**Hand-over note: visit to a regional fire and rescue service**

They want a waterproof quadcopter for firefighting and rescue. Crews would use it to look for people and hot spots, then fly out a line, a radio or a life jacket. They and their partner services would take 200 a year.

- **Class:** 10 inch propellers.
- **Load:** 4 kg under the belly, on the drop release they already own. It bolts up with four M3 screws on a 69 × 33 mm rectangle.
- **Flight time:** 40 minutes on one charge without a load.
- **Mass:** at most 3.5 kg ready to fly without a load, because one person carries it up stairs with other kit.
- **Packing:** folded, it goes into a rucksack bay of 220 × 310 × 170 mm. A lid pocket takes loose items.
- **Handling:** one firefighter in gloves unfolds it, packs it and changes the battery, without tools.
- **Camera:** a steady picture in visible light and thermal, from straight down to 20° above the horizon, with the load in place.
- **Water:** IP67. It flies in rain and hose spray, and sometimes lands in a puddle or a flooded street.
- **Landing:** a level landing at 0.5 m/s with the load on board. Take 430 N in all.
- **Charging:** their vehicles carry chargers for 22.2 V lithium packs.
- **Cost:** parts and assembly at or below €3,500 each. One-off costs must be earned back on the first year's 200 aircraft.

They have lost machines to water in the motors and to arms that worked loose, so expect questions on both. How it is built, and by whom, is open.

## Design

## What 4 kg and 40 minutes ask of the rotors

I estimate 3.15 kg empty, so 7.15 kg or 70 N loaded. Four rotors at 36 N give 144 N, twice that weight.

Four 254 mm discs sweep 0.203 m². Ideal hover power is T^1.5/√(2ρA): 244 W empty and 830 W loaded. If half the battery's power reaches the air, that is about 490 W and 1,670 W. Eighteen cells of 3.7 V and 5 Ah hold 333 Wh, which gives 41 minutes empty and 12 loaded, down to a flat pack.

## A layout with the belly left free

| Choice | Taken | Alternative | Why it loses |
|---|---|---|---|
| Rotors | Four | Eight, in stacked pairs | Four more motors and propellers add 0.42 kg: 3.57 kg |
| Cells | 18 | 24 | Adds 0.41 kg: 3.56 kg |
| Arm hinge | Vertical axis | Horizontal axis, arms drop | The lock would carry the 17 N·m landing moment, 1,400 N at a 12 mm lever |
| Camera | Ahead of the nose | Under the belly | The load hangs there |
| Body | One milled aluminium box | Carbon plates with plastic boxes | More seals, and no metal path for the speed controller's heat |

The release's screw pattern sets the body's width. At 77 mm, the four threads fall in side walls 8.7 mm thick and stay blind, so they cannot leak. The battery lies on top and lifts off without opening the hold.

## Arms that pass each other and stay tight

The front hinges stand 58 mm from the centreline and the rear ones 74 mm. Folded, the 14 mm arms lie side by side with 2 mm between them. The pods ride high enough to pass over the opposite forks.

A landing puts 107.5 N on each foot, 158 mm from the front hinge: 17 N·m. Full thrust gives 36 N × 159 mm = 5.7 N·m. Both go through the pin and the fork's ears, not the lock. The ears press with 985 N, 3.4 mm from the bushes' middles. That bends the 4.98 mm pin to 278 MPa, or to about 560 if two legs take the whole landing. Cold-drawn 303, with 400 MPa proof, would then stay bent, so the pin is 17-4PH stainless, aged to 1,000 MPa proof.

The lock only has to stop swing. A sprung slider wedges over the fork's wall on an 8° taper. It has 1.4 mm of spare travel, which takes up 0.2 mm of wear. The same slider holds the arm folded. The forks' 16 screws have no thread lock in the model yet, and need one against vibration.

The legs fold into the arms. A heel takes the landing, and a sprung catch stops a leg folding if the aircraft drifts.

The propellers would foul the battery when the arms fold, so they come off: push 1 mm against about 10 N, twist 60°, lift. Claws of different reach and width keep a propeller off the wrong motor.

## Motors that may get wet

Sealing an outrunner would trap its heat. These motors run wet, with varnished windings, stainless sealed bearings and drain slots.

At 36 N and 13,000 rpm the ideal torque is 613 W / 1,361 rad/s = 0.45 N·m; the motor peaks at 0.6. In a loaded hover the ideal is 0.22 N·m against 0.3 rated. In both cases the propeller must reach about 75% of ideal, which is a lot to ask at this size.

The electronics sit in closed rooms. The main hold has a 1.5 mm silicone cord in a groove 1.15 mm deep, squeezed by 23%, with all 14 deck screws outside it. Membrane vents let the hold, the battery, the gimbal housing and the camera breathe.

## Battery by thumb, picture by three motors

The battery's tapered toe goes under a shoe at the nose. The rear is then pressed down until a sprung rocker hooks it. Five blades per pole carry 300 A for a minute; four motors draw 228 A at most, behind a 250 A fuse. Six groups in series match the 22.2 V chargers. Off the aircraft the pack's poles stay dead, so a charging lead comes with each one. It has the pack's plug, which shuts the seat contact, and a magnet where the latch's would stand. The pack's monitor balances the cells, so the charger needs only the two poles.

The gimbal hangs on four silicone balls. Yaw has the most to turn: about 90 g at 25 mm radius, brought to 180°/s in 0.1 s, needs 0.002 N·m. Each direct-drive motor is rated at 0.015. Hard stops on yaw and roll protect the leads in the hollow shafts.

## Pieces without moulds

The covers and brackets come in 14 nylon shapes. At an assumed €4,000 a mould, tooling would add €280 to each aircraft in the first year, so they are printed.

| Pieces | Material | Process | What it asks of the shape |
|---|---|---|---|
| Chassis, deck, radio box, camera shell | 6061-T6 | Milled, anodised | Corner radii a cutter can reach |
| Arms, forks, legs, sliders | 7075-T6 | Milled, anodised | Ducts open from below |
| Motor bells; bases | 7075-T6; 6061-T6 | Turned and milled | Round forms, slots from the side |
| Hinge pins | 17-4PH stainless | Turned, aged | Plain steps |
| Shafts, spacers, leg catches | 303 stainless | Turned | Plain steps |
| Mast, gimbal bracket | 5052-H32 | Laser-cut, bent once | 2 mm sheet, 2 mm inner radius |
| Battery case | 6063-T6 | Extruded tube, sawn and milled | Constant section |
| Battery ends, latch, gimbal housing and arms, satellite cap | PA12 | Powder printing; walls of sealed rooms sprayed tight | 0.25 mm play at the battery's fits |
| Cell links, straps, bus bars | Copper | Laser-cut, some bent | Flat patterns |
| Gaskets | Silicone sponge | Laser-cut | Hard stops beside the sponge |

Motor windings, magnet rings, propellers, bearings, cells, connectors, radio, camera module and gimbal motors are bought.

## Wires through a hinge, and the order of building

Three 2.7 mm silicone wires run from each motor down a covered duct in the arm. They pass the hinge pin in a braided sleeve and enter the hold through a ribbed seal. Folding frees about 19 mm of wire in front and 23 mm at the rear; it slides into a spare turn in the pod.

Each arm is built with its motor and wires. The sleeve, fork and seal are threaded on before the plugs are soldered. Boards go in next, then the deck and a leak test, then mast and gimbal. The cells are wired and tested on the bench and slide into their case as one block. For service, the battery lifts off first, then the shoe, the deck screws and the battery plug's two screws come out.

## Check against the brief

| Target | Verdict |
|---|---|
| 200 a year | Methods suit it: no piece of our own needs a mould, and only the battery's tube needs an extrusion die. The machine hours are still to be worked out |
| 10 inch class | Met: 254 mm |
| Release, 69 × 33 mm | Pattern met: four blind M3 threads. The belly has no outlet to power or trigger the release, so it must bring its own. The service must say whether it does; if not, the belly needs a sealed outlet. The radio box starts 17 mm behind the rear screws and must move if the release meets it |
| 4 kg load | To be tested: thrust is twice the weight only if the propellers reach 75% of ideal |
| 40 minutes | Missed as drawn: 41 by estimate, but about 35 with a 15% reserve or at a mass of 3.5 kg, and 30 with both. A cure by weight would take over 0.6 kg off, as much as nine cells and more than trimming can save. So hover power must be measured, and the service asked whether the time it leaves will do |
| 3.5 kg | To be weighed: 3.15 kg is an estimate from aircraft of this class, and the pieces as drawn add up to nearer 3.5 kg. If it is over, the milled pieces must lose metal |
| Bay 220 × 310 × 170 mm | Met for a release up to 80 mm deep: 187 × 272 × 150 mm on its foam, propellers off, and higher if the release is deeper than 60 mm |
| Gloves, no tools | No tools needed; the small sliders and the 3 mm leg buttons are to be tested with gloves |
| Camera view | Range met: 90° down to 30° up; steadiness to be tested. The view past the load isn't shown: each load must be checked against the camera's field of view, and packed shorter if it shows |
| IP67 | To be tested, room by room, and under hose spray, which immersion doesn't cover. The blades turn 155 mm above the ground, so the service must say whether it needs to take off from deeper water; if so, it needs floats |
| 430 N landing | Missed as drawn for any load that reaches more than 68 mm below the belly with its release. Pin at 278 of 1,000 MPa, or 560 on two legs; the whole path is to be drop-tested |
| 22.2 V chargers | Met with the charging lead: 6 × 3.7 V = 22.2 V. The service must name its chargers' plug, for the lead's other end, and say whether they charge without a balance lead, which the pack lacks; if not, it needs one |
| €3,500 | Not costed; printing and laser cutting without moulds serve it. Parts, assembly and one-off costs, spread over 200 aircraft, must be priced before release |

Weak spots, and what some still need:

- If two legs take the whole landing, the pins see about 560 of their 1,000 MPa, and legs, arms and forks also bear twice their load. The drop tests must include this landing. Before them the legs' pivot screws must be sized: the foot's 28 mm lever against the heel's 6.8 mm puts about 340 N on each, twice that on two legs, and one end is only an M2 thread.
- A front foot dragged across its arm loads the lock with about 20 times that drag (158 mm against 8 mm), so landings with drift are to be tested. Slider, keeper pin and the 1.25 mm wall beside the pin's slot in the arm must first be sized for that load, as a strained lock can free the arm in flight.
- A loaded hover runs the motors near their continuous rating, so those flights are short. Weak propellers would overheat them with 4 kg aloft: the torque must be measured on a stand first, and above 0.3 N·m a taller motor is needed, as a wider one would hit the battery when folded, with its extra weight saved elsewhere.
- The belly stands 68 mm above the ground, so a landing with the load on board works only if release and load fit under that. Both must be measured, life jacket included; slip-on leg extensions must make up what is missing, at a higher hinge moment, and legs and locks must be sized for the longer lever too.
- Removing four propellers slows packing, and they go into the lid pocket: its size and the time allowed must be asked.
- The folded front pods pass the battery's case with only 0.75 mm. Its side panels end short of them, as they would leave 0.25 mm. The tolerances of hinge, fork and battery must be added up, and the hinges moved outward if they use up the gap.
- With its legs folded the aircraft would rest on its antennas, which reach 55 mm below the belly. So a bed of firm foam for the bay comes with it, 60 mm high under the belly, which makes the packed height 90 + 60 = 150 mm. It is cut out for antennas, radio box, range finder and feet, and for the release once that is measured. A release deeper than 60 mm needs a higher bed, and the bay leaves 170 − 90 = 80 mm for it.

The model that follows has no lock sized for drift, no taller motors and no leg extensions yet. The charging lead and the foam bed are not drawn either. Lock, leg screws, motor torque, ground clearance and price hold up its release; the flight time waits for the measured hover power and the service's answer.

design.py (build123d, millimetres) builds the pieces and their assembly, and ends with product, the parts list, where each made piece names the folder of its shop programs. Its other words: bodies: what moves as one, the first standing still; joins: how the copies of a body hold; joints: a tree, each at 0 in the pose drawn; stops: copies that meet at the end of a range; springs: their two ends; cables: drawn only; order: each copy with the way it comes from, and how far; show: about six seconds of the product at work; yearly: how many are made in a year; spec: the ratings, loads, sizes and flows of such a product; drives: what moves each axis; tools: tool points with their payload; balances: it walks, flies, swims or balances. Part 1 of 4:

FILE: design.py
"""Water-resistant folding rescue quadcopter, 10 inch class. The nose points to -y; the aircraft's left is +x."""

import math
from collections import namedtuple
from functools import cache

from build123d import *


# Metric threads
PITCH = {2: 0.4, 2.5: 0.45, 3: 0.5, 4: 0.7}
CLEAR = {2: 2.4, 2.5: 2.9, 3: 3.4, 4: 4.5}
SUNK_HEAD = 2.24  # ISO 10642 head over thread diameter
PILOT = {2.2: 1.8}  # for thread-forming screws in nylon
LEAD_IN = 0.3

# Chassis
BODY_W, NOSE, TAIL, BODY_R = 77, -86, 85, 3
BODY_L, BODY_Y = TAIL - NOSE, (TAIL + NOSE) / 2
BELLY, BODY_H, FLOOR = 68, 22.5, 2.5
RIM = BELLY + BODY_H
HOLD_W, HOLD_L, HOLD_R = 59.6, 152, 5  # sealed hold
BAY_W, BAY_MOUTH, BAY_BACK = 68.2, 23, 11  # the wall is thinned between the deck screws
CORD_D, GROOVE_W, GROOVE_H, SEAL_OUT = 1.5, 2, 1.15, 2.2
DECK_SCREW_X, DECK_SCREW_PITCH, DECK_SCREW_END = 35.5, 33, 82
SIDE_SCREW_Y = [BODY_Y + k * DECK_SCREW_PITCH for k in (-1.5, -0.5, 0.5, 1.5)]
SIDE_SCREWS = [(x, y) for x in (DECK_SCREW_X, -DECK_SCREW_X) for y in SIDE_SCREW_Y]
END_SCREWS = [(x, BODY_Y + k * DECK_SCREW_END) for x in (DECK_SCREW_X, 0, -DECK_SCREW_X) for k in (-1, 1)]
PAYLOAD_X = 34.5
PAYLOAD_HOLES = [(x, y) for x in (PAYLOAD_X, -PAYLOAD_X) for y in SIDE_SCREW_Y[1:3]]
DECK_TAP, SIDE_TAP, END_TAP, BELLY_TAP, BOARD_TAP, MOUNT_TAP = 5.2, 6.3, 6.8, 5, 3.8, 4.5
VENT_AT, VENT_D, VENT_PITCH, VENT_HEAD, VENT_BORE = (0, -52.5), 6, 0.75, 3, 2.5
WIRE_SEAL_D, WIRE_SEAL_FLANGE, CABLE_SEAL_D, CABLE_SEAL_FLANGE, SEAL_SEAT, SEAL_SQUEEZE, WIRE_PORT_L = 9, 11, 5, 7, 1.5, 0.4, 12
SEAL_ROOT, SEAL_CREST, SEAL_RIB_PITCH = 0.9, 1.12, 2.5  # a ribbed plug's diameters over its hole's
CABLE_PORT_L = 3  # a cable seal's first rib presses in its port, and the second catches behind it
NOSE_PORTS = [(12, 79), (-12, 79)]  # x, z in the nose wall, for the gimbal and the receiver
NOSE_WALL = (BODY_L - HOLD_L) / 2
NOSE_SEAL_D, NOSE_SEAL_FLANGE, BOOT_D, BOOT_L = 7, 9, 6, 4.5  # the mast holds the seal in, and its boot lines the holes in mast and bracket
CABLE_D = 3  # two 28 AWG and six 32 AWG cores in a silicone jacket

# Deck
DECK_T, PAD_H, FRONT_PAD_Y, REAR_PAD_Y, TONGUE_W, TONGUE_Y = 2, 1.5, -56, 67, 60, 54
DECK_TOP = RIM + DECK_T + PAD_H
PLUG_Y, SOCKET_Y, PLUG_SCREW_X = 67.5, 66.5, 26  # the socket's face reaches further forward, as the battery comes in from aft
PLUG_NECK, PLUG_RECESS, RECESS_H = (41, 11), (46.6, 20.4), 2.7
PLUG_FLANGE, PLUG_BODY_W, PLUG_SPONGE_T = (59, 15.4, 3.5), 26, 4
BLADES, BLADE_PITCH, BLADE_T, BLADE_H, BLADE_Y, BLADE_PLAY = 5, 3.2, 1.2, 8, (-3.5, 4.5), 0.3  # for each pole; a blade bears 30 A, and 60 A for a minute
BLADE_X = [side * (k + 1) * BLADE_PITCH for side in (1, -1) for k in range(BLADES)]
GUIDE_X, GUIDE_Y, GUIDE_T, GUIDE_H, GUIDE_TAPER, GUIDE_PLAY, SENSE_PIN_PITCH, SENSE_PIN_D = 18.7, (-2.5, 3.5), 2, 9.5, 0.7, 0.08, 4, 1.5

# Boards in the hold
BOARD_R = 3
ESC_W, ESC_L, ESC_T, ESC_Y, ESC_Z, ESC_HOLE = 57, 88, 2, 16, 74, 2.7
PLINTH_X, PLINTH_W, ESC_HOLE_Y, BOSS_D, HEAT_PAD_T = 18, 9, 40.5, 6, 0.8
ESC_HOLES = [(x, y) for x in (PLINTH_X, -PLINTH_X) for y in (-ESC_HOLE_Y, ESC_HOLE_Y)]
PHASE_X, PHASE_Y, PHASE_HOLE = 25.8, (30.6, 18.6, 6.6), 2.4
PHASES = [(side * PHASE_X, end * y) for side in (1, -1) for end in (1, -1) for y in PHASE_Y]
BULLET_PIN, BULLET_D, BULLET_SOCKET_H, BULLET_HEAD_H = 3.5, 4.4, 6.4, 6.2
TERMINAL_X, TERMINAL_Y, TERMINAL_W, TERMINAL_H, TERMINAL_PIN, TERMINAL_HOLE = 6, 12.3, 9, 5, 5, 5.2
TERMINALS = [(k * TERMINAL_X, TERMINAL_Y) for k in (1, -1)]
TERMINAL_TAP, BUS_W, BUS_T, BUS_SLOT = 5.2, 9, 2, (4.4, 5.6)
BUS_Z = ESC_Z + ESC_T + TERMINAL_H
CAPACITOR_H = 12  # the bulk capacitors' cans; the battery's data lead passes over them
OVER_CAPACITORS = ESC_Z + ESC_T + CAPACITOR_H + 1
FC_W, FC_L, FC_T, FC_Y, FC_PATTERN, FC_BOSS_TOP, FC_HOLE = 46, 39, 1.6, -52.5, 30.5, 75.3, 4  # 30.5 mm flight-stack pattern
FC_HOLES = [(a * FC_PATTERN / 2, b * FC_PATTERN / 2) for a in (1, -1) for b in (-1, 1)]
GROMMET_D, GROMMET_LIP, GROMMET_WALL, FC_SHOULDER, FC_THREAD = 6, 1.5, 0.5, 4, 3.8  # the screws' shoulders limit the grommets' squeeze
FC_Z = FC_BOSS_TOP + (FC_SHOULDER - FC_T) / 2
FC_PORTS = {"gimbal": (6, -16.3), "satellite": (-6, -16.3), "esc": (6, 16.3), "radio": (-6, 16.3), "battery": (-9, 10.8), "range": (-FC_W / 2, -1)}
ESC_PORT = (FC_PORTS["esc"][0], -40.8)
SH_H, RIBBON_T, ARCH_Z = 4.25, 0.7, RIM - 2.7  # upright JST SH sockets, and the flat leads that arch into them
LANE_X, LANE_Z, RISE, CLIMB = 21, 84.4, (0, 2.5, 3.5), (9.5, 10, 9.5)  # the motors' wires climb from their seals and run side by side over the boards

# Belly fittings
RADIO_W, RADIO_L, RADIO_Y, RADIO_H, RADIO_WALL, RADIO_FLOOR, RADIO_R = 57, 36, 51, 20, 2.5, 2, 2.6
RADIO_FLANGE_W, RADIO_FLANGE_L, RADIO_FLANGE_T, RADIO_LUG_H, RADIO_LUG_L = 74, 28, 3, 11, 10
SPONGE_T, GASKET_T, RADIO_STOP_D, STOP_D = 1.5, 1, 5, 4.2  # flat gaskets free and squeezed, and the stops round their screws
RADIO_Z = BELLY - GASKET_T - RADIO_H
RADIO_SCREWS = [(x, y) for x in (33.5, -33.5) for y in (-5, 13)]
LINK_W, LINK_H, LINK_SEAT, LINK_SCREWS = 24, 8, 6, [(8.5, -7.5), (-8.5, 7.5)]
RADIO_PORT_Y, RADIO_PORT_D, RADIO_PLINTH = 54, 10, (22, 20)
SMA_X, SMA_Z, SMA_D, SMA_HOLE, SMA_PITCH = 19.5, 7, 6.35, 6.5, 25.4 / 36  # SMA bulkhead, 1/4-36 UNS
ANTENNA_D, ANTENNA_ELBOW, ANTENNA_TIP = 5.6, 6, (14, 39, -39.5)
RANGER_AT, RANGER_SIZE, RANGER_SCREWS = (-19, -77), (21, 18, 7.5), [(-6, -4.5), (6, -4.5)]
RANGER_PORT, RANGER_PORT_D, RANGER_GROOVE_D = (-3, 4), 6, 9.8  # the port passes the finder's plug; O-ring 6 x 1.5
FOOT_AT, FOOT_H = (34.5, 80.5), 10

# Arms
Station = namedtuple("Station", "x y sweep reach shoulder")  # hinge, sweep toward the aircraft's end, hinge to rotor, the fork's outer face
FRONT, REAR = Station(58, -79, 32, 159, 4), Station(74, 81, 34, 144, 1)
HINGE_Z, ARM_W, ARM_H, ARM_RISE, ARM_TOP, NECK_L = 79.5, 14, 12.4, 15, 35, 21
SLOPE = math.tan(math.radians(ARM_RISE))
RAMP_L = (ARM_TOP - ARM_H / 2) / SLOPE
KNUCKLE_R, LUG_GAP, LUG_L = 6.7, 6.4, 11.5
GATE_PAST = 6.5  # the arm's inner wall is open this far past the fork's wire hole, so that it folds clear of the wires
BUSH_BORE, BUSH_D, BUSH_L, BUSH_FLANGE, BUSH_FLANGE_T = 5, 7, 3, 10, 1  # wrapped flanged bush to ISO 3547
DUCT_W, DUCT_L, DUCT_ROOF, DUCT_H, CHANNEL_W, CHANNEL_L = 9, 84, 1.4, 3.4, 11.4, 68.5
COVER_T, COVER_L, COVER_FROM, FUNNEL_L, FUNNEL_ANGLE = 0.8, 62, -69, 16.5, 15  # from the leg's pivot
ROOT_DUCT_W, ROOT_DUCT_Y, ROOT_DUCT_FROM, DUCT_END, DUCT_R = 6.6, -2.1, 6.5, 14.2, 2.05
REBATE_W, REBATE_H, ROOT_FLOOR, LEVEL_PAST_KNEE = 8, 1.2, -3.25, 5.5  # the root cover's seat and its top
PADDLE_W, PADDLE_T, PADDLE_R, PADDLE_BACK = 20, 4, 17.2, 13
LEAD_X, LEAD_SLOT_L, LEAD_SLOT_X, WIRE_D, WIRE_PITCH = 13, 7, 14.9, 2.7, 2.9  # fine-stranded 16 AWG in silicone
BUNDLE_OFF, SEALED_OFF = 1.58, 1.75  # the three wires from their common middle, in the hinge's sleeve and in the wall's seal
BRAID_D, BUNDLE_R, WIRE_PASS, WIRE_SWERVE = 6.3, 9.7, 6.3, 35  # the sleeve, its bends, its middle from the hinge's axis and its slant into the root duct
PIN_TUBE = (5.05, 6, 6.2)  # turns freely on the hinge pin, between the lugs
LOOP_R, LOOP_Z = 12.5, -11  # the spare turn of wire in the pod
MOTOR_CIRCLE = 19  # four M3 on a 19 mm circle
MOTOR_HOLES = [(MOTOR_CIRCLE / 2 * math.cos(math.radians(a)), MOTOR_CIRCLE / 2 * math.sin(math.radians(a))) for a in (45, 135, 225, 315)]

# Forks and locks
FORK_H, FORK_W, EAR_R, WALL_OUT, FORK_PLAY = 20, 18, 8.5, 9.5, 0.02
THROAT = ARM_H + 2 * BUSH_FLANGE_T + 0.1
WALL_END, FORK_FLANGE_W, FORK_FLANGE_T, FORK_SEAT = 9.5, 9, 2.5, 4.5
FORK_STOP = ARM_W / 2 + FORK_PLAY
FORK_SCREW_IN, FORK_SCREW_Z, FLANGE_SCREW_IN, FLANGE_SCREW_Z, FORK_WIRE_IN = 4.2, 4, 23.5, 5.2, 11.5
FORK_WIRE_D, FORK_COUNTERBORE, TRENCH_H, TRENCH_DEPTH, TRENCH_PAST = 6.6, 6, 6.8, 5.5, 1
WEDGE, WEDGE_FROM, WEDGE_SPARE = 8, 5.5, 1.5  # the wall's taper, and how far the slider may follow it past its place
TOOTH_L, TOOTH_TIP, TOOTH_RAMP, TOOTH_ROOT_R = 12.2, 1.2, -15, 1.55  # holds the folded arm
PIN_D, PIN_HEAD_D, PIN_HEAD_H, PIN_TAIL, CLIP_D, CLIP_OUT, CLIP_T, CLIP_PLAY = 4.98, 7, 0.8, 2, 4, 9, 0.7, 0.05
CLIP_GROOVE = CLIP_T + CLIP_PLAY
SLIDER_NOSE, SLIDER_END, SLIDER_OUT, SLIDER_H, SLIDER_TRAVEL = 6.8, 30.5, 11.8, 10, 3.2
RIB_FROM, RIB_PITCH, RIB_D, RIBS = 17, 2.3, 0.5, 6
POCKET_FLOOR, SLIDER_TONGUE, TONGUE_ROOM = 2, (9.6, 17.2), 5.2
KEEPER_AT, KEEPER_D, KEEPER_FREE, KEEPER_L, KEEPER_Z = (12, 4.4), 2.5, 2.7, 14, -9.3  # a coiled spring pin, which stays at its free size outside its hole
KEEPER_SLOT_W, LOCK_SPRING_Y, SPRING_SLOT_H, SPRING_SLOT_END = 2.9, 4, 4, 29
TOOTH_X = KEEPER_AT[1] + KEEPER_FREE / 2 + 0.05
LOCK_SPRING = dict(wire=0.4, outer=3.4, active_coils=11, free_length=15.5, fitted_length=SPRING_SLOT_END - SLIDER_TONGUE[1] - 0.3)

# Legs
LEG_BACK, LEG_Z, LEG_W, LEG_T = 28.5, 25.2, 11, 4
LEG_NECK_W, LEG_BOSS_R, LEG_RELIEF_R, LEG_PIVOT_D, HEEL_OUT, LEG_FOLD = 7.95, 2.7, 6.2, 3, 6.8, 84.7
LEG_L = (HINGE_Z + LEG_Z - LEG_T / 2 * math.sin(math.radians(ARM_RISE))) / math.cos(math.radians(ARM_RISE))
LEG_SEAT = (LEG_Z - (ARM_TOP - ARM_H - (LEG_BACK - NECK_L) * SLOPE)) * math.cos(math.radians(ARM_RISE))
LEG_SHOULDER = (ARM_W + DUCT_W) / 2  # the pivot screw seats on the far wall
CHANNEL_END = 2.5  # inboard of the leg's pivot
CATCH_AT, COLLAR_OUT, COLLAR_L, CATCH_NECK_D, CATCH_TRAVEL = (6.5, -0.5), 5.6, 2, 4.2, 2.4  # from the leg's pivot
BUTTON_D, BUTTON_L, BUTTON_HOLE, BUTTON_SEAT, SPUR_R, SPUR_W = 3, 16, 3.05, 2.98, 4.85, 1.5  # the button is 0.012 to 0.028 tight in its seat
CATCH_SPRING = dict(wire=0.4, outer=5.2, active_coils=4, free_length=10, fitted_length=DUCT_W - COLLAR_L)

# Motor pods, from the underside of the orange base
POD_D, RING_H, RING_WALL, RING_FLOOR, RING_PAD_D, RING_PAD_H = 38.5, 7, 1.5, 2.2, 24, 4.8
SLOT_Z, SLOT_H, SLOT_CUTTER, SLOT_DEPTH = 2.5, 2.5, 20, 3.2
TUBE_D, STATOR_BORE, STATOR_Z, TUBE_TOP, TUBE_BORE = 15, 14, 9, 23.5, 9.6
BEARING_D, BEARING_BORE, BEARING_W, BEARING_SEAT, LOWER_BEARING_Z = 11, 5, 5, 10.985, 3.5  # 685 in an N7 seat
FLOATING_SEAT, PRELOAD_RING = 11.01, (9, 10.8, 0.7)  # the upper bearing slides in an H7 seat on a wave spring
SPACER_BORE, SPACER_L = 5.1, TUBE_TOP - LOWER_BEARING_Z - 2 * BEARING_W
LEAD_PORT, LEAD_PORT_X = (4.4, DUCT_W + 0.6), -13.2
STATOR_D, STATOR_H, TEETH, POLES, COIL_END = 31, 15, 12, 14, 1.8  # 3115 outrunner
STATOR_TOOTH_W = 2.6
MAGNET_ID, MAGNET_OD, YOKE_OD = 31.6, 33.8, 36.84
BELL_Z, BELL_TOP, BELL_BORE, BELL_STEP_D, BELL_CEILING = 7.5, 29, 36.9, 35, 26.5
BELL_VENTS, BELL_VENT_R, BELL_VENT_W, BELL_VENT_ARC, BELL_NOTCHES, NOTCH_D, NOTCH_H = 6, 12.6, 5, 20, 14, 3, 1.2
POST_D, POST_TOP, SPRING_PILOT_D, SPRING_PILOT_H, CLAW_T, CLAW_ROOT_R = 7.92, 43.2, 12.4, 1.2, 2.5, 1.05  # the bayonet post on the bell, a running fit in the moulded hub
CLAWS = {1: (6.1, 2.6), -1: (5.6, 3.4)}  # reach and width for each sense of turning, so that a wrong propeller doesn't go on
PROP_PUSH, PROP_TWIST, DETENT_H, CLAW_PLAY = 1, 60, 0.8, 0.08
JOURNAL_D, COLLAR_D, PRESS_D, SHAFT_TOP, SHAFT_TAP = 4.99, 6.8, 5.03, 38, 6.5
SHAFT_END = LOWER_BEARING_Z + 0.1
PROP_D, PROP_PITCH, HUB_D, HUB_H, HUB_RECESS, SKIRT_D, SKIRT_H, BLADE_Z = 254, 127, 17.5, 14, 12.5, 16.5, 5, 10
PROP_Z, HUB_BORE, SKIRT_BORE = BELL_TOP + PROP_PUSH, 8.04, 14.8
PROP_SPRING = dict(wire=1, outer=14.3, active_coils=2.5, free_length=14, fitted_length=7.5)  # its last coil grips the bell's pilot
BLADE = [(6, 8, 3.4), (14, 11, 3), (24, 17, 2.6), (40, 23, 2.2), (60, 24, 1.9), (82, 21, 1.6), (104, 16, 1.3), (119, 11, 1), (PROP_D / 2 - 0.5, 5, 0.7)]  # radius, chord, thickness
SLEEVE_H, SLEEVE_BORE, SPIGOT_D, SPIGOT_H, SLEEVE_NOTCH = 12.5, 34.5, 36.5, 2.5, (ARM_W + 0.2, ARM_H + 0.2)
CAP_H, CAP_R, CAP_SUNK, CAP_FLOOR, CAP_BORE = 7, 4, 0.8, 3.2, 36.6
CAP_VENTS, CAP_VENT_R, CAP_VENT_W, CAP_VENT_ARC = 12, 16, 2.8, 10

# Battery
PACK_W, PACK_H, PACK_FRONT, PACK_WALL, PACK_R, END_T = 76, 64, -80, 1.4, 2, 2.5
CASE_FROM, CASE_TO = PACK_FRONT + END_T, TAIL - END_T
END_RIM_L, END_RIM_T, CASE_LEAD_IN = 5, 1, 0.5
LIFT_ANGLE, CATCH_W, CATCH_H, CATCH_CHAMFER, BARB, RAMP_H = 25, 39, 7.5, 1.5, 6, 5.5
LEAN = math.tan(math.radians(LIFT_ANGLE))
TOE_W, TOE_TIP_W, TOE_L, TOE_H, TOE_CHAMFER = 20, 15, 4, 4.5, 1.2
PRINT_PLAY, HOOK_PLAY = 0.25, 0.7  # beside sintered pieces, and under the hook, which clicks in 0.6 before the battery is down
RECESS_SIZE, RECESS_Z, RECESS_T = (38, 7), 12.5, 0.6
PANEL_H, PANEL_T, PANEL_Y = 31, 0.5, (-79, 59)  # ends short of the folded front pods
WINDOW_W, WINDOW_H, WINDOW_Z, WINDOW_T = 52, 17.5, 43, 1
CELL_D, CELL_L, CELL_PITCH, CELL_FRONT, SERIES, PARALLEL = 21.2, 70.2, 21.5, -66.5, 6, 3  # 21700 cells of up to 21.4 lying across in three rows
ROW_H, BOTTOM, MIDDLE, TOP = CELL_PITCH * math.sin(math.radians(60)), -1, 0, 1
# The groups from minus to plus, as (row, first cell). Their chain runs forward and back again, so that both poles lie at the rear and its field cancels at the compass
GROUPS = [[(CELL_FRONT + (first + k + abs(row) / 2) * CELL_PITCH, row * ROW_H) for k in range(PARALLEL)] for row, first in ((BOTTOM, 3), (MIDDLE, 3), (BOTTOM, 0), (MIDDLE, 0), (TOP, 0), (TOP, 3))]
FIRST_CELL_Y, LAST_CELL_Y, HELD_CELL_Y = GROUPS[4][0][0], GROUPS[5][-1][0], GROUPS[1][-1][0]  # the outer rows' ends, and the middle row's rear end
CAP_STEP, CELL_RING = 0.4, (11.5, 20.6, 0.3)  # the plus cap over the can's shoulder
LINK_T, LINK_MARGIN, LINK_END, LINK_BEND_R, GUARD_T, BARRIER_T = 0.4, 8, 5.7, 0.5, 0.4, 0.25  # the guarded block is 71.8 wide in a case of 73.2
CELL_PAD, CELL_PAD_X, CELL_BOND_W, BLOCK_FROM = (12, 113, 1.5), 24, 20, CELL_FRONT - LINK_END
BARRIER_TO = (FIRST_CELL_Y + LAST_CELL_Y + CELL_PAD[1]) / 2
BESIDE_PADS = (PACK_H / 2 - PACK_WALL - BARRIER_T + ROW_H + CELL_D / 2) / 2  # the middle of the gaps that the sense wires lie in, from the battery's middle
STRUT_X, STRUT_HEAD, STRUT_ROOT, STRUT_STEP, THERMISTOR_X, THERMISTOR_D = 30, (26, 39.5), (31.5, 45), (58, 63.5), 27.5, 2
FUSE_BODY, FUSE_L, FUSE_T, FUSE_Y, FUSE_Z = (16, 8, 12), 41, 0.8, 68, PACK_H / 2 + ROW_H  # mini-ANL strip fuse with plain tabs
MINUS_TAB, PLUS_TAB = (63.3, 23), (FUSE_Y - FUSE_T / 2, 10)  # the end plates are bent in behind the cells: y of the tab's back, and its end from the middle
STRAP_T, STRAP_W, STRAP_BEND_R, FINGER_W, FINGER_L = 2, 10, 2, 2, 3.1
SOCKET_FACE, SOCKET_BODY, SOCKET_BODY_Y, SOCKET_LIP, SOCKET_TAB_X = (49, 20), (44, 11), (-7.4, 6), 1.5, (10, 20)
NOTCH_W, NOTCH_FROM = SOCKET_FACE[0] + 0.2, SOCKET_Y - SOCKET_FACE[1] / 2 - 0.1
MONITOR_W, MONITOR_H, MONITOR_T, MONITOR_Z, MONITOR_HOLE, POST_L = 58, 56, 1.6, PACK_H / 2, 2.7, 5.5
MONITOR_Y = CASE_TO - POST_L - MONITOR_T
MONITOR_HOLES = [(x, z) for x in (-24.5, 24.5) for z in (-23.5, 23.5)]
CELL_TAPS = [(26.5 * (-1) ** k, 18 - 3 * (k // 2)) for k in range(SERIES)]  # x, z from the monitor's middle
THERMISTOR_TAPS, CONTACT_TAPS, CONTACT_HOLE = [(26.5, 8.5), (26.5, 6)], [(16, -25), (18.5, -25)], 1
POWER_X, POWER_HOLE, CELLS_MINUS_Z, PACK_MINUS_Z = [-11, -5.5, 0, 5.5, 11], 3, 2.5, -25
SPREADER_T, SPREADER_Z, SPREADER_FLANGE, SPREADER_BEND_R, SPREADER_BOND, MONITOR_PAD = 2, (11.5, 31), 9, 2, 0.05, (44, 19, 1)  # leads the monitor's heat into both sides of the case
SPREADER_Y, SPREADER_X = MONITOR_Y - HEAT_PAD_T, PACK_W / 2 - PACK_WALL - SPREADER_BOND
PATCH_D, PATCH_T, BREATHER_D, BREATHER_Z = 7, 0.3, 2, 20

# Battery latch and shoe
LATCH_PIVOT, LATCH_SWING, LATCH_FACE, LATCH_W, LATCH_BASE_W, LATCH_PIN_D, ROCKER_HOLE = (88.2, 89.5), 16, 88.8, 39, 46, 2.5, 2.75
PACK_TILT, PACK_TILT_AT = 4.5, (PACK_FRONT - TOE_L, DECK_TOP + PACK_H)  # the rear is lifted until the toe has left the shoe
HOOK_TIP, HOOK_LEAD_IN, ROCKER_EYE_R, ROCKER_EYE_W = 86.2, 48, 2.9, 6
LATCH_TOP, LATCH_TAIL, LATCH_WINDOW = (94.5, 105.5), (100.8, BELLY), (27, 71.5, 87.5)
LATCH_SCREW_X, LATCH_SCREW_Z, LATCH_SEAT = 7, 82, 91
LATCH_SPRING_AT, LATCH_SPRING_Y, LATCH_SPRING_HOLE = (16.5, 75), (86, 97.5), 4.1
LATCH_SPRING = dict(wire=0.45, outer=3.6, active_coils=11, free_length=15, fitted_length=LATCH_SPRING_Y[1] - LATCH_SPRING_Y[0])
MAGNET_AT, MAGNET_D, MAGNET_T = (-16.5, 89.8, 101.8), 5, 3  # in the rocker; a Hall sensor on the cell monitor tells by it that the hook is home
SHOE_W, SHOE_H, SHOE_SCREW_X, SHOE_SCREW_Z, SHOE_SEAT = 40, 11, 15, 100, 3.8
CLINCH_HOLE, CLINCH_D = 4.2, 6.3  # self-clinching nut M3

# Mast, satellite cap and gimbal bracket
SHEET_T, BEND_R = 2, 2
MAST_FOOT, MAST_TOP, MAST_REACH = 67, 141, -109
MAST_SIDE = [(30, MAST_FOOT), (30, 92), (21.5, 97), (21.5, 123), (27.5, 131)]  # half width, height
MAST_SCREWS = [(x, z) for x in (25, -25) for z in (78, 86.5)]
PORT_HOLE = BOOT_D + 0.4
GNSS_Y, GNSS_W, GNSS_L, GNSS_R, GNSS_TOP, GNSS_ROOF_W, GNSS_DROP, GNSS_WALL = -97.5, 56.5, 28, 8, 157, 23, 6.5, 1.6
TRAY_T, TRAY_COLLAR, CAP_BOSS_D = 2, 6.6, 7
GNSS_Z = MAST_TOP + TRAY_T + GASKET_T
GNSS_SCREWS, GNSS_CABLE, RECEIVER = [(-16, -4.5), (16, -4.5)], (-21.5, 0), (22, 20, 8)
BRACKET_FOOT, BRACKET_TOP, DAMPER_X, DAMPER_Y, DAMPER_HOLE, DAMPER_EAR = 73, 114, 31, 25, 4.5, 5.5
DAMPER_BALL, DAMPER_H, DAMPER_BUTTON, DAMPER_TAIL_D, DAMPER_TAIL_L = 9, 10, 6.5, 3.4, 1
DAMPERS = [(a * DAMPER_X, b * DAMPER_Y) for a in (1, -1) for b in (-1, 1)]

# Gimbal
GIMBAL_Y, GIMBAL_Z = -126, 38.5
HOUSING_Z, HOUSING_W, HOUSING_L, HOUSING_H, HOUSING_WALL, HOUSING_FLOOR, LID_T = 82.5, 41, 44, 20, 1.8, 2, 2
LID_Z, LID_BOSS, LID_BOSS_H = HOUSING_H + GASKET_T, 7, 9
WING_TOP = BRACKET_TOP - SHEET_T - DAMPER_H - HOUSING_Z
LID_SCREWS = [(a * (HOUSING_W - LID_BOSS) / 2, b * (HOUSING_L - LID_BOSS) / 2) for a in (1, -1) for b in (-1, 1)]
CONTROLLER, CONTROLLER_Z, CONTROLLER_SCREWS = (26, 30), 9, [(10, 10), (-10, -10)]
HOOD, HOOD_X, HOOD_Z = (14, 8.5, 9), -7, 15.5  # on the housing's back; the cable enters its side, and has a free length for the dampers
HOUSING_PORT = (HOOD_X + HOOD[0] / 2, (HOUSING_L + HOOD[1]) / 2, HOOD_Z)
YAW_STOP_R, YAW_STOP_ARC, YAW_STOP_H, SEALING_WASHER = (12.2, 15.5), 25, 5.5, (2.1, 4.5, 1)  # two lugs end the yaw at 155 degrees each way
NUB_AT, NUB_D, NUB_H = (32.7, 17.5), 3.5, 2.5
SERVO_D, SERVO_BELL_D, SERVO_L, SERVO_BASE, SERVO_SHAFT, SERVO_BORE, STATOR_SCREW_R, ROTOR_SCREW_R = 23, 19.5, 8.5, 3, 5, 3.8, 7.5, 5.5
SHAFT_PORT = SERVO_BORE + 0.4
YAW_FACE = HOUSING_Z - SERVO_L - GIMBAL_Z
YAW_ARM_W, YAW_HUB_H, YAW_HUB_D, YAW_ARM_T, GIMBAL_SEAT, GIMBAL_COUNTERBORE, CABLE_GROOVE = 12.5, 6.5, 17.5, 5.5, 2, 4.3, 3.6
HUB_RELIEF, HUB_RELIEF_FROM = 8, 9  # the hub's underside rises toward its front, clear of the rolled and tilted camera
ROLL_STOP_L, ROLL_LUG_L = 5, 5.5  # a stop on the yaw arm and two lugs on the roll arm end the roll at 50 degrees each way
ROLL_FACE, ROLL_ARM_T, ROLL_ARM_H, RIM_RIB, RIM_STEP = 21.5, 4.2, 11, 1.5, 0.3
PITCH_FACE, CAMERA_W, CAMERA_H, CAMERA_FRONT, CAMERA_BACK, CAMERA_NOSE, CAMERA_WALL = -11.5, 36, 25, -15, 11, -18, 1.5
LENS_X = PITCH_FACE + CAMERA_W / 2
CAMERA_SIDE, NOSE_BEVELS = PITCH_FACE + CAMERA_W, (45, 30)  # at the sides, and above and below
ROOM_R, COVER_LEDGE, CAMERA_COVER_T, CAMERA_BREATHER_Y = 4.2, 0.5, 1.6, -9.3
BEZEL, BEZEL_IN, BEZEL_T, PANE = (27.5, 21), (23.5, 17), 1.2, (25, 18.5, 1)
CORE, CORE_Y, CORE_EAR_T, CORE_SCREWS, CORE_TAP = (23, 19, 9), 8.2, 1.5, [(-3.1, 7.4), (-3.1, -7.4)], 4.2
CORE_SIDE = LENS_X + CORE[0] / 2
FINE_LEAD_D, FINE_PITCH = 0.5, 0.55

BASE = (Align.CENTER, Align.CENTER, Align.MIN)
HUNG = (Align.CENTER, Align.CENTER, Align.MAX)
UP, DOWN, FORE, AFT, LEFT, RIGHT = (0, 0, 1), (0, 0, -1), (0, -1, 0), (0, 1, 0), (1, 0, 0), (-1, 0, 0)


def facing(point, way):
    """A place whose z axis points out of a face."""
    return Plane(origin=point, z_dir=way).location


def turned(point, degrees):
    c, s = math.cos(math.radians(degrees)), math.sin(math.radians(degrees))
    return (point[0] * c - point[1] * s, point[0] * s + point[1] * c)


def drill_depth(size, depth):
    return depth + 1.5 * PITCH[size] + 0.1


def bore(d, depth):
    Cylinder(d / 2, depth, align=HUNG, mode=Mode.SUBTRACT)


def tapped(size, depth):
    core, end = (size - PITCH[size]) / 2, drill_depth(size, depth)
    profile = Wire.make_polygon([(0, 0, 0), (size / 2, 0, 0), (size / 2, 0, -depth), (core, 0, -depth), (core, 0, -end), (0, 0, -end)])
    add(Solid.revolve(Face(profile), 360, Axis.Z), mode=Mode.SUBTRACT)


def fit_hole(d, depth):
    bore(d, depth)
    Cone(d / 2, d / 2 + LEAD_IN, LEAD_IN, align=HUNG, mode=Mode.SUBTRACT)


def countersunk(size, depth, sunk=0):
    bore(CLEAR[size], depth)
    Cone(size / 2, SUNK_HEAD * size / 2 + sunk, (SUNK_HEAD - 1) * size / 2 + sunk, align=HUNG, mode=Mode.SUBTRACT)


def outline(*corners):
    """A closed outline through (x, y) or (x, y, corner radius)."""
    with BuildSketch() as shape:
        with BuildLine():
            Polyline(*[c[:2] for c in corners], close=True)
        make_face()
        for radius in {c[2] for c in corners if len(c) > 2}:
            spots = [Vector(*c[:2]) for c in corners if c[2:] == (radius,)]
            fillet([v for v in shape.vertices() if any((Vector(v) - s).length < 1e-4 for s in spots)], radius)
    return shape.sketch


def both_sides(half):
    """The corners of an outline that is symmetric about x = 0."""
    return [*half, *[(-c[0], *c[1:]) for c in reversed(half)]]


def prism(plane, shape, start, end, mode=Mode.ADD):
    """Extrudes an outline that is drawn on a plane, between two offsets from it."""
    extrude(plane.offset(start) * shape, amount=end - start, dir=plane.z_dir, mode=mode)


def spun(*corners, mode=Mode.ADD):
    """Revolves an outline of (radius, height) about z."""
    revolve(Plane.XZ * outline(*corners), Axis.Z, mode=mode)


def arc_slot(radius, degrees, width):
    with BuildSketch() as slot:
        SlotArc(Edge.make_circle(radius, start_angle=-degrees / 2, end_angle=degrees / 2), width)
    return slot.sketch


# ---------------------------------------------------------------- chassis and deck
def hold_outline(grow=0.0):
    x, end = HOLD_W / 2, HOLD_L / 2
    half = [(x, BODY_Y - end, HOLD_R)]
    for a, b in zip(SIDE_SCREW_Y, SIDE_SCREW_Y[1:]):
        y = (a + b) / 2
        half += [(x, y - BAY_MOUTH / 2, HOLD_R), (BAY_W / 2, y - BAY_BACK / 2, HOLD_R), (BAY_W / 2, y + BAY_BACK / 2, HOLD_R), (x, y + BAY_MOUTH / 2, HOLD_R)]
    shape = outline(*both_sides([*half, (x, BODY_Y + end, HOLD_R)]))
    return Sketch([Face(shape.wire().offset_2d(grow))]) if grow else shape


def fork_holes(station):
    """Inner screws, flange screws and the wire hole of a fork: (toward the aircraft's end, up) from the hinge."""
    inner = [(station.shoulder - FORK_SCREW_IN, z) for z in (-FORK_SCREW_Z, FORK_SCREW_Z)]
    flange = [(station.shoulder - FLANGE_SCREW_IN, z) for z in (-FLANGE_SCREW_Z, FLANGE_SCREW_Z)]
    return inner, flange, (station.shoulder - FORK_WIRE_IN, 0)


def on_flank(station, side, hole, out=0.0):
    return (side * (BODY_W / 2 + out), station.y + math.copysign(1, station.y) * hole[0], HINGE_Z + hole[1])


def flank_screws(side):
    return [on_flank(station, side, hole) for station in (FRONT, REAR) for holes in fork_holes(station)[:2] for hole in holes]


def flank_ports(side):
    return [on_flank(station, side, fork_holes(station)[2]) for station in (FRONT, REAR)]


RADIO_HOLES = [(x, RADIO_Y + y) for x, y in RADIO_SCREWS]
RANGER_HOLES = [(RANGER_AT[0] + x, RANGER_AT[1] + y) for x, y in RANGER_SCREWS]
RANGER_CABLE = (RANGER_AT[0] + RANGER_PORT[0], RANGER_AT[1] + RANGER_PORT[1])
FEET = [(side * FOOT_AT[0], FOOT_AT[1]) for side in (1, -1)]
ESC_SCREWS = [(x, ESC_Y + y) for x, y in ESC_HOLES]
FC_SCREWS = [(x, FC_Y + y) for x, y in FC_HOLES]


def make_chassis():
    """Built where it stands in the aircraft."""
    with BuildPart() as chassis:
        with BuildSketch(Plane.XY.offset(BELLY)):
            with Locations((0, BODY_Y)):
                RectangleRounded(BODY_W, BODY_L, BODY_R)
        extrude(amount=BODY_H)
        prism(Plane.XY, hold_outline(), BELLY + FLOOR, RIM, Mode.SUBTRACT)
        prism(Plane.XY, hold_outline(SEAL_OUT + GROOVE_W / 2) - hold_outline(SEAL_OUT - GROOVE_W / 2), RIM - GROOVE_H, RIM, Mode.SUBTRACT)
        # plinths that draw the heat out of the speed controller, and bosses for both boards
        with BuildSketch(Plane.XY.offset(BELLY + FLOOR)):
            with Locations((PLINTH_X, ESC_Y), (-PLINTH_X, ESC_Y)):
                SlotCenterToCenter(2 * ESC_HOLE_Y, PLINTH_W, rotation=90)
        extrude(amount=ESC_Z - HEAT_PAD_T - BELLY - FLOOR)
        for spots, top, size, depth in ((ESC_SCREWS, ESC_Z, 2.5, BOARD_TAP), (FC_SCREWS, FC_BOSS_TOP, 2, MOUNT_TAP)):
            with Locations([(x, y, top) for x, y in spots]):
                Cylinder(BOSS_D / 2, top - BELLY - FLOOR, align=HUNG)
                tapped(size, depth)
        with Locations([(x, y, RIM) for x, y in SIDE_SCREWS + END_SCREWS]):
            tapped(2, DECK_TAP)
        # flanks: every screw hole is blind, so the hold stays sealed
        with Locations([facing(spot, (side, 0, 0)) for side in (1, -1) for spot in flank_screws(side)]):
            tapped(3, SIDE_TAP)
        with Locations([facing(spot, (side, 0, 0)) for side in (1, -1) for spot in flank_ports(side)]):
            bore(WIRE_SEAL_D, WIRE_PORT_L)
            bore(WIRE_SEAL_FLANGE, SEAL_SEAT)
        # nose and tail
        with Locations([facing((x, NOSE, z), FORE) for x, z in MAST_SCREWS] + [facing((x, TAIL, LATCH_SCREW_Z), AFT) for x in (LATCH_SCREW_X, -LATCH_SCREW_X)]):
            tapped(3, END_TAP)
        with Locations([facing((x, NOSE, z), FORE) for x, z in NOSE_PORTS]):
            bore(NOSE_SEAL_D, NOSE_WALL)
            bore(NOSE_SEAL_FLANGE, SEAL_SEAT)
        # belly
        with Locations([facing((x, y, BELLY), DOWN) for x, y in PAYLOAD_HOLES]):
            tapped(3, END_TAP)
        with Locations([facing((x, y, BELLY), DOWN) for x, y in RADIO_HOLES + RANGER_HOLES + FEET]):
            tapped(2.5, BELLY_TAP)
        for spot, d, depth in ((VENT_AT, VENT_D, FLOOR), ((0, RADIO_PORT_Y), RADIO_PORT_D, FLOOR), (RANGER_CABLE, RANGER_PORT_D, FLOOR), (RANGER_CABLE, RANGER_GROOVE_D, GROOVE_H)):
            with Locations(facing((*spot, BELLY), DOWN)):
                bore(d, depth)
    return chassis.part


def make_deck():
    with BuildPart() as deck:
        with BuildSketch():
            with Locations((0, BODY_Y)):
                RectangleRounded(BODY_W, BODY_L, BODY_R)
        extrude(amount=DECK_T + PAD_H)
        # relieved between the two pads that carry the battery
        relief = both_sides([(BODY_W, FRONT_PAD_Y), (BODY_W, REAR_PAD_Y), (TONGUE_W / 2, REAR_PAD_Y, 5.5), (TONGUE_W / 2, TONGUE_Y, 4)])
        prism(Plane.XY, outline(*relief), DECK_T, DECK_T + PAD_H, Mode.SUBTRACT)
        for y, size, depth in ((SOCKET_Y, PLUG_RECESS, RECESS_H), (PLUG_Y, PLUG_NECK, DECK_T + PAD_H)):
            with BuildSketch(Plane.XY.offset(DECK_T + PAD_H)):
                with Locations((0, y)):
                    RectangleRounded(*size, 2.6)
            extrude(amount=-depth, mode=Mode.SUBTRACT)
        with Locations([(x, y, DECK_T) for x, y in SIDE_SCREWS]):
            countersunk(2, DECK_T)
        with Locations([(x, y, DECK_T + PAD_H) for x, y in END_SCREWS + [(PLUG_SCREW_X, PLUG_Y), (-PLUG_SCREW_X, PLUG_Y)]]):
            countersunk(2, DECK_T + PAD_H)
    return deck.part


def make_deck_cord():
    """As it lies in its groove, before the deck squeezes it."""
    with BuildPart() as cord:
        prism(Plane.XY, hold_outline(SEAL_OUT + 0.6) - hold_outline(SEAL_OUT - 0.6), 0, CORD_D)
    return cord.part


def make_seal(d, flange, holes, hole_d, ribs):
    """A flanged silicone plug with one way for each wire; its ribs press on the hole and give into the room between them."""
    root, crest, rim = SEAL_ROOT * d / 2, SEAL_CREST * d / 2, flange / 2 - 0.3
    ribbed = [(r, -SEAL_SEAT - k * SEAL_RIB_PITCH - z) for k in range(ribs) for r, z in ((root, 0.5), (crest, 0.8), (crest, 1.2), (root, 2))]
    with BuildPart() as seal:
        spun((0, SEAL_SQUEEZE), (rim, SEAL_SQUEEZE), (rim, -SEAL_SEAT), (root, -SEAL_SEAT), *ribbed, (0, ribbed[-1][1]))
        with Locations([(x, y, SEAL_SQUEEZE) for x, y in holes]):
            bore(hole_d, SEAL_SQUEEZE - ribbed[-1][1])
    return seal.part


def make_nose_seal():
    with BuildPart() as seal:
        add(make_seal(NOSE_SEAL_D, NOSE_SEAL_FLANGE, [(0, 0)], CABLE_D, 3))
        spun((CABLE_D / 2, 0), (BOOT_D / 2, 0), (BOOT_D / 2, BOOT_L, 0.8), (CABLE_D / 2, BOOT_L))
    return seal.part


def make_vent():
    with BuildPart() as vent:
        with BuildSketch():
            RegularPolygon(5, 6, major_radius=False)
        extrude(amount=VENT_HEAD)
        Cylinder(VENT_D / 2, FLOOR + 1, align=HUNG)
        with Locations((0, 0, VENT_HEAD)):
            bore(VENT_BORE, VENT_HEAD + FLOOR + 1)
        Cylinder(VENT_BORE / 2, PATCH_T, align=BASE)  # the membrane passes air and stops water
    return vent.part


def make_patch():
    with BuildPart() as patch:
        Cylinder(PATCH_D / 2, PATCH_T, align=BASE)
    return patch.part


def make_board(width, length, thickness, holes):
    with BuildPart() as board:
        with BuildSketch():
            RectangleRounded(width, length, BOARD_R)
            for spots, d in holes:
                with Locations(spots):
                    Circle(d / 2, mode=Mode.SUBTRACT)
        extrude(amount=thickness)
    return board.part


def make_speed_controller():
    return make_board(ESC_W, ESC_L, ESC_T, [(ESC_HOLES, ESC_HOLE), (TERMINALS, TERMINAL_HOLE), (PHASES, PHASE_HOLE)])


def make_flight_controller():
    return make_board(FC_W, FC_L, FC_T, [(FC_HOLES, FC_HOLE)])


def make_cell_monitor():
    return make_board(MONITOR_W, MONITOR_H, MONITOR_T, [(MONITOR_HOLES, MONITOR_HOLE), ([(x, z) for x in POWER_X for z in (CELLS_MINUS_Z, PACK_MINUS_Z)], POWER_HOLE), ([(-x, z) for x, z in CONTACT_TAPS], CONTACT_HOLE)])


def make_pad(width, length, thickness, radius):
    with BuildPart() as pad:
        with BuildSketch():
            RectangleRounded(width, length, radius)
        extrude(amount=thickness)
    return pad.part


def make_heat_pad():
    """It lies on a plinth, around the two bosses."""
    with BuildPart() as pad:
        with BuildSketch():
            SlotCenterToCenter(2 * ESC_HOLE_Y, PLINTH_W, rotation=90)
            with Locations((0, ESC_HOLE_Y), (0, -ESC_HOLE_Y)):
                Circle(BOSS_D / 2, mode=Mode.SUBTRACT)
        extrude(amount=1)
    return pad.part


def make_terminal():
    with BuildPart() as terminal:
        Box(TERMINAL_W, TERMINAL_W, TERMINAL_H, align=BASE)
        Cylinder(TERMINAL_PIN / 2, ESC_T + 0.5, align=HUNG)
        with Locations((0, 0, TERMINAL_H)):
            bore(4, TERMINAL_TAP)
    return terminal.part


def make_bus_bar():
    """From a terminal, at the origin, to the battery plug's underside; the slot lets the plug find the deck."""
    end = PLUG_Y + PLUG_FLANGE[1] / 2 - 1 - ESC_Y - TERMINAL_Y
    with BuildPart() as bar:
        with BuildSketch():
            with Locations((0, (end - BUS_W / 2 - 1) / 2)):
                RectangleRounded(BUS_W, end + BUS_W / 2 + 1, 2)
            SlotOverall(BUS_SLOT[1], BUS_SLOT[0], rotation=90, mode=Mode.SUBTRACT)
        extrude(amount=BUS_T)
    return bar.part


def make_phase_socket():
    with BuildPart() as socket:
        pin, mouth = PHASE_HOLE / 2 - 0.05, BULLET_PIN / 2
        spun((0, -ESC_T), (pin, -ESC_T), (pin, 0), (BULLET_D / 2, 0), (BULLET_D / 2, BULLET_SOCKET_H), (mouth, BULLET_SOCKET_H), (mouth, 0.6), (0, 0.6))
    return socket.part


def make_phase_plug():
    """z = 0 is its socket's mouth; the wire is soldered into the side of the sleeved head."""
    with BuildPart() as plug:
        r, tip = BULLET_PIN / 2, 1 - BULLET_SOCKET_H
        spun((0, tip), (r - 0.5, tip), (r, tip + 0.5), (r, 0), (BULLET_D / 2, 0), (BULLET_D / 2, BULLET_HEAD_H, 0.5), (0, BULLET_HEAD_H))
    return plug.part


def make_grommet(hole, plate):
    with BuildPart() as grommet:
        r, neck, inside, top = GROMMET_D / 2, hole / 2, hole / 2 - GROMMET_WALL, 2 * GROMMET_LIP + plate
        spun((inside, 0), (r, 0, 0.5), (r, GROMMET_LIP), (neck, GROMMET_LIP), (neck, top - GROMMET_LIP), (r, top - GROMMET_LIP), (r, top, 0.5), (inside, top))
    return grommet.part


def plug_screws():
    return [(PLUG_SCREW_X, 0), (-PLUG_SCREW_X, 0)]


def make_battery_plug():
    """z = 0 is the underside of the deck. Two tapered guides take the battery's side loads, so the blades carry none."""
    neck, (front, rear) = DECK_T + PAD_H - 0.1, BLADE_Y
    guide = outline(*both_sides([(GUIDE_T / 2, neck), (GUIDE_T / 2, neck + GUIDE_H - 3), (GUIDE_T / 2 - GUIDE_TAPER, neck + GUIDE_H)]))
    with BuildPart() as plug:
        for size, radius, to in ((PLUG_FLANGE[:2], HOLD_R, -GASKET_T - PLUG_FLANGE[2]), ((PLUG_BODY_W, PLUG_FLANGE[1]), 2, BUS_Z + BUS_T - RIM), ((PLUG_NECK[0] - 0.3, PLUG_NECK[1] - 0.3), 2.6, neck)):
            with BuildSketch(Plane.XY.offset(-GASKET_T)):
                RectangleRounded(*size, radius)
            extrude(amount=to + GASKET_T)
        with Locations([(x, (front + rear) / 2, neck) for x in BLADE_X]):
            Box(BLADE_T, rear - front, BLADE_H, align=BASE)
        with Locations((0, 0, neck)):
            with GridLocations(0, SENSE_PIN_PITCH, 1, 2):  # the sprung seat and data contacts, pressed in by 2.2 of their 2.5 stroke
                Cylinder(SENSE_PIN_D / 2, 0.1, align=BASE)
        for side in (1, -1):
            prism(Plane.XZ, Pos(side * GUIDE_X, 0) * guide, -GUIDE_Y[1], -GUIDE_Y[0])
        with Locations(plug_screws()):
            Cylinder(STOP_D / 2, GASKET_T, align=HUNG)
            bore(2, 3.4)
    return plug.part


def make_deck_gasket():
    """Between the plug's flange and the deck."""
    with BuildPart() as gasket:
        with BuildSketch():
            RectangleRounded(*PLUG_FLANGE[:2], HOLD_R)
            RectangleRounded(*PLUG_NECK, 2.6, mode=Mode.SUBTRACT)
            with Locations(plug_screws()):
                Circle(STOP_D / 2 + 0.1, mode=Mode.SUBTRACT)
        extrude(amount=SPONGE_T)
    return gasket.part

def make_plug_gasket():
    """Squeezed by a third under the seated battery, and still by a seventh when that hangs on the hook."""
    with BuildPart() as gasket:
        with BuildSketch():
            RectangleRounded(PLUG_RECESS[0] - 0.4, PLUG_RECESS[1] - 0.4, 2.6)
            with Locations((0, PLUG_Y - SOCKET_Y)):
                RectangleRounded(*PLUG_NECK, 2.6, mode=Mode.SUBTRACT)
        extrude(amount=PLUG_SPONGE_T)
    return gasket.part


# ---------------------------------------------------------------- belly
def radio_flange(lugs=False):
    """The flange, or the four screw lugs that hang under it."""
    x, y, wide, back = RADIO_W / 2, RADIO_L / 2, RADIO_FLANGE_W / 2, RADIO_L / 2 - RADIO_FLANGE_L
    between = [(wide, back + RADIO_LUG_L, 3), (x, back + RADIO_LUG_L, 3.2), (x, y - RADIO_LUG_L, 3.2), (wide, y - RADIO_LUG_L, 3)] if lugs else []
    return outline(*both_sides([(x, -y, 3), (x, back, 3.2), (wide, back, 3), *between, (wide, y, 3)]))


def make_radio_box():
    with BuildPart() as box:
        with BuildSketch():
            RectangleRounded(RADIO_W, RADIO_L, 3)
        extrude(amount=RADIO_H)
        prism(Plane.XY, radio_flange(), RADIO_H - RADIO_FLANGE_T, RADIO_H)
        prism(Plane.XY, radio_flange(lugs=True), RADIO_H - RADIO_LUG_H, RADIO_H - RADIO_FLANGE_T)
        with BuildSketch(Plane.XY.offset(RADIO_FLOOR)):
            RectangleRounded(RADIO_W - 2 * RADIO_WALL, RADIO_L - 2 * RADIO_WALL, RADIO_R)
        extrude(amount=RADIO_H, mode=Mode.SUBTRACT)
        with BuildSketch(Plane.XY.offset(RADIO_FLOOR)):  # the link module's heat goes into this plinth
            RectangleRounded(*RADIO_PLINTH, 2.5)
        extrude(amount=LINK_SEAT - RADIO_FLOOR)
        with Locations([(x, y, LINK_SEAT) for x, y in LINK_SCREWS]):
            tapped(2, BOARD_TAP)
        with Locations([(x, y, RADIO_H + GASKET_T) for x, y in RADIO_SCREWS]):
            Cylinder(RADIO_STOP_D / 2, GASKET_T, align=HUNG)
            bore(CLEAR[2.5], RADIO_LUG_H + GASKET_T)
        with Locations([facing((x, RADIO_L / 2, SMA_Z), AFT) for x in (SMA_X, -SMA_X)]):
            bore(SMA_HOLE, RADIO_WALL + 0.5)
    return box.part


def make_radio_gasket():
    with BuildPart() as gasket:
        with BuildSketch():
            add(radio_flange())
            RectangleRounded(RADIO_W - 2 * RADIO_WALL - 1, RADIO_L - 2 * RADIO_WALL - 1, RADIO_R, mode=Mode.SUBTRACT)
            for x, y in RADIO_SCREWS:
                SlotCenterPoint((1.2 * x, y), (x, y), RADIO_STOP_D + 0.4, mode=Mode.SUBTRACT)
        extrude(amount=SPONGE_T)
    return gasket.part


def make_link_module():
    with BuildPart() as module:
        Box(LINK_W, LINK_W, LINK_H, align=BASE)
        fillet(module.edges().filter_by(Axis.Z), 1.5)
        with Locations([(x, y, LINK_H) for x, y in LINK_SCREWS]):
            bore(4.5, LINK_H - 2)
            bore(CLEAR[2], LINK_H)
    return module.part


def make_antenna():
    """Its stud points to -z; the whip leaves the elbow toward +x."""
    with BuildPart() as antenna:
        spun((0, -RADIO_WALL - 3.5), (SMA_D / 2, -RADIO_WALL - 3.5), (SMA_D / 2, 0), (4.2, 0), (4.2, 2.5), (3.6, 2.5), (3.6, ANTENNA_ELBOW + 3.4, 3), (0, ANTENNA_ELBOW + 3.4))
        whip = Vector(math.hypot(ANTENNA_TIP[0], ANTENNA_TIP[2]), 0, ANTENNA_TIP[1])
        with Locations(facing((0, 0, ANTENNA_ELBOW), whip)):
            Cone(ANTENNA_D / 2 - 0.4, ANTENNA_D / 2, whip.length, align=BASE)
        fillet(antenna.edges().sort_by(Axis((0, 0, 0), whip))[-1], 2.2)
    return antenna.part


def make_antenna_nut():
    with BuildPart() as nut:
        with BuildSketch():
            RegularPolygon(3.85, 6, major_radius=False)
            Circle(SMA_D / 2, mode=Mode.SUBTRACT)
        extrude(amount=2)
    return nut.part


def make_range_finder():
    with BuildPart() as finder:
        Box(*RANGER_SIZE, align=HUNG)
        fillet(finder.edges().filter_by(Axis.Z), 2)
        with Locations([facing((x, y, -RANGER_SIZE[2]), DOWN) for x, y in RANGER_SCREWS]):
            bore(5.2, RANGER_SIZE[2] - 4)
            bore(CLEAR[2.5], RANGER_SIZE[2])
        with Locations([facing((x, 3.5, -RANGER_SIZE[2]), DOWN) for x in (-4, 4)]):
            bore(5.5, 0.8)
        with Locations(RANGER_PORT):  # its lead is potted in this spigot
            Cylinder(RANGER_PORT_D / 2 - 0.05, FLOOR, align=BASE)
    return finder.part


def make_o_ring(inside):
    with BuildPart() as ring:
        Torus((inside + CORD_D) / 2, CORD_D / 2)
    return ring.part


def make_belly_foot():
    """Flares toward +x."""
    with BuildPart() as foot:
        with BuildSketch():
            RectangleRounded(8, 9, 2)
        with BuildSketch(Plane.XY.offset(-FOOT_H)):
            with Locations((1.2, 0)):
                RectangleRounded(10.4, 9, 2)
        loft()
        with Locations(facing((0, 0, -FOOT_H), DOWN)):
            bore(5.2, FOOT_H - 4)
            bore(CLEAR[2.5], FOOT_H)
    return foot.part


# ---------------------------------------------------------------- forks, arms, locks and legs
def throat_corner(station):
    return (-FORK_STOP, FORK_STOP * math.tan(math.radians(45 - station.sweep / 2)))


def wedge(s):
    """The outer face of the fork's wall, and the slider's nose on it, at a distance along the open arm."""
    return (s, WALL_OUT - (s - WEDGE_FROM) * math.tan(math.radians(WEDGE)))


def make_fork(station):
    """The hinge is at the origin, +x points away from the chassis and +y toward the aircraft's nearer end."""
    root, inside, stop = BODY_W / 2 - station.x, station.shoulder - FORK_W, FORK_STOP
    along = lambda s, t: turned((s, t), station.sweep)
    bend = (station.shoulder - WALL_OUT * math.cos(math.radians(station.sweep))) / math.sin(math.radians(station.sweep))
    heel = Vector(-stop - 6, inside)
    lean = math.degrees(math.atan2(heel.Y, heel.X) + math.acos(EAR_R / heel.length))
    notch = (EAR_R - TOOTH_X * math.cos(math.radians(lean))) / math.sin(math.radians(lean))
    wall = [(*along(bend, WALL_OUT), 6), along(*wedge(WEDGE_FROM)), (*along(*wedge(WALL_END)), 1), along(WALL_END, stop - 0.8), turned((EAR_R, 0), station.sweep + 5)]
    tooth = [turned((EAR_R, 0), TOOTH_RAMP), (TOOTH_X + TOOTH_TIP, -TOOTH_L, 0.5), (TOOTH_X, -TOOTH_L, 0.3), (TOOTH_X, notch, TOOTH_ROOT_R)]  # the folded arm's keeper pin drops behind it
    inner, flange, wire = fork_holes(station)
    with BuildPart() as fork:
        with BuildSketch():
            add(outline((root, station.shoulder), *wall, (0, 0), *tooth,
                        (heel.X, inside, 4), (root + FORK_FLANGE_T, inside, 2.6), (root + FORK_FLANGE_T, inside - FORK_FLANGE_W, 1), (root, inside - FORK_FLANGE_W)))
            Circle(EAR_R)
        extrude(amount=FORK_H / 2, both=True)
        # the throat: its outer wall stops the open arm, its back the folded one
        prism(Plane.XY, outline((-stop, -30), (20, -30), along(20, stop), throat_corner(station)), -THROAT / 2, THROAT / 2, Mode.SUBTRACT)
        with Locations((0, 0, FORK_H / 2), facing((0, 0, -FORK_H / 2), DOWN)):
            fit_hole(BUSH_BORE, FORK_H)
        with Locations([facing((-stop, y, z), LEFT) for y, z in inner]):
            bore(FORK_COUNTERBORE, -stop - root - FORK_SEAT)
            bore(CLEAR[3], -stop - root)
        with Locations([facing((root + FORK_FLANGE_T, y, z), LEFT) for y, z in flange]):
            bore(CLEAR[3], FORK_FLANGE_T)
        with Locations(facing((-stop, *wire), LEFT)):
            bore(FORK_WIRE_D, -stop - root)
        with BuildSketch(Plane.YZ.offset(-stop)):  # the wires turn into the folded arm in this trench
            SlotCenterPoint((inside, 0), (wire[0] + TRENCH_PAST, 0), TRENCH_H)
        extrude(amount=-TRENCH_DEPTH, mode=Mode.SUBTRACT)
    return fork.part


def make_front_fork():
    return make_fork(FRONT)


def make_rear_fork():
    return make_fork(REAR)


def knee_at(station):
    return station.reach - NECK_L - RAMP_L


def gate_end(station):
    return GATE_PAST - fork_holes(station)[2][0]


def hinge_way(station):
    """The corners of the sleeved wires' way, in the fork's coordinates: out of its hole, round the pin's inner side and into the root duct."""
    along = lambda s, t: Vector(turned((s, t), station.sweep))
    swerve, wire = math.radians(WIRE_SWERVE), fork_holes(station)[2][0]
    mouth, centre = Vector(-FORK_STOP - 0.5, wire), along(0, BUNDLE_R - WIRE_PASS)
    reach = centre - mouth
    heading = math.atan2(reach.Y, reach.X) - math.asin(BUNDLE_R / reach.length)
    half = (math.radians(station.sweep) + swerve - heading) / 2
    round_pin = centre + Vector(turned((0, -BUNDLE_R / math.cos(half)), math.degrees(heading + half)))
    into_duct = along(BUNDLE_R * math.tan(swerve / 2) + (WIRE_PASS + ROOT_DUCT_Y) / math.tan(swerve), ROOT_DUCT_Y)
    return [Vector(BODY_W / 2 - station.x + 2 * SEAL_SQUEEZE, wire), mouth, round_pin, into_duct, along(knee_at(station) + LEVEL_PAST_KNEE - 0.5, ROOT_DUCT_Y)]


def ramp_plane(station):
    """Through the leg's pivot, with x up the arm's slope and z square to its top."""
    return Plane(origin=(station.reach - LEG_BACK, 0, LEG_Z), x_dir=(1, 0, SLOPE), z_dir=(-SLOPE, 0, 1))


RAMP_TOP = ARM_H * math.cos(math.radians(ARM_RISE)) - LEG_SEAT  # above the leg's pivot
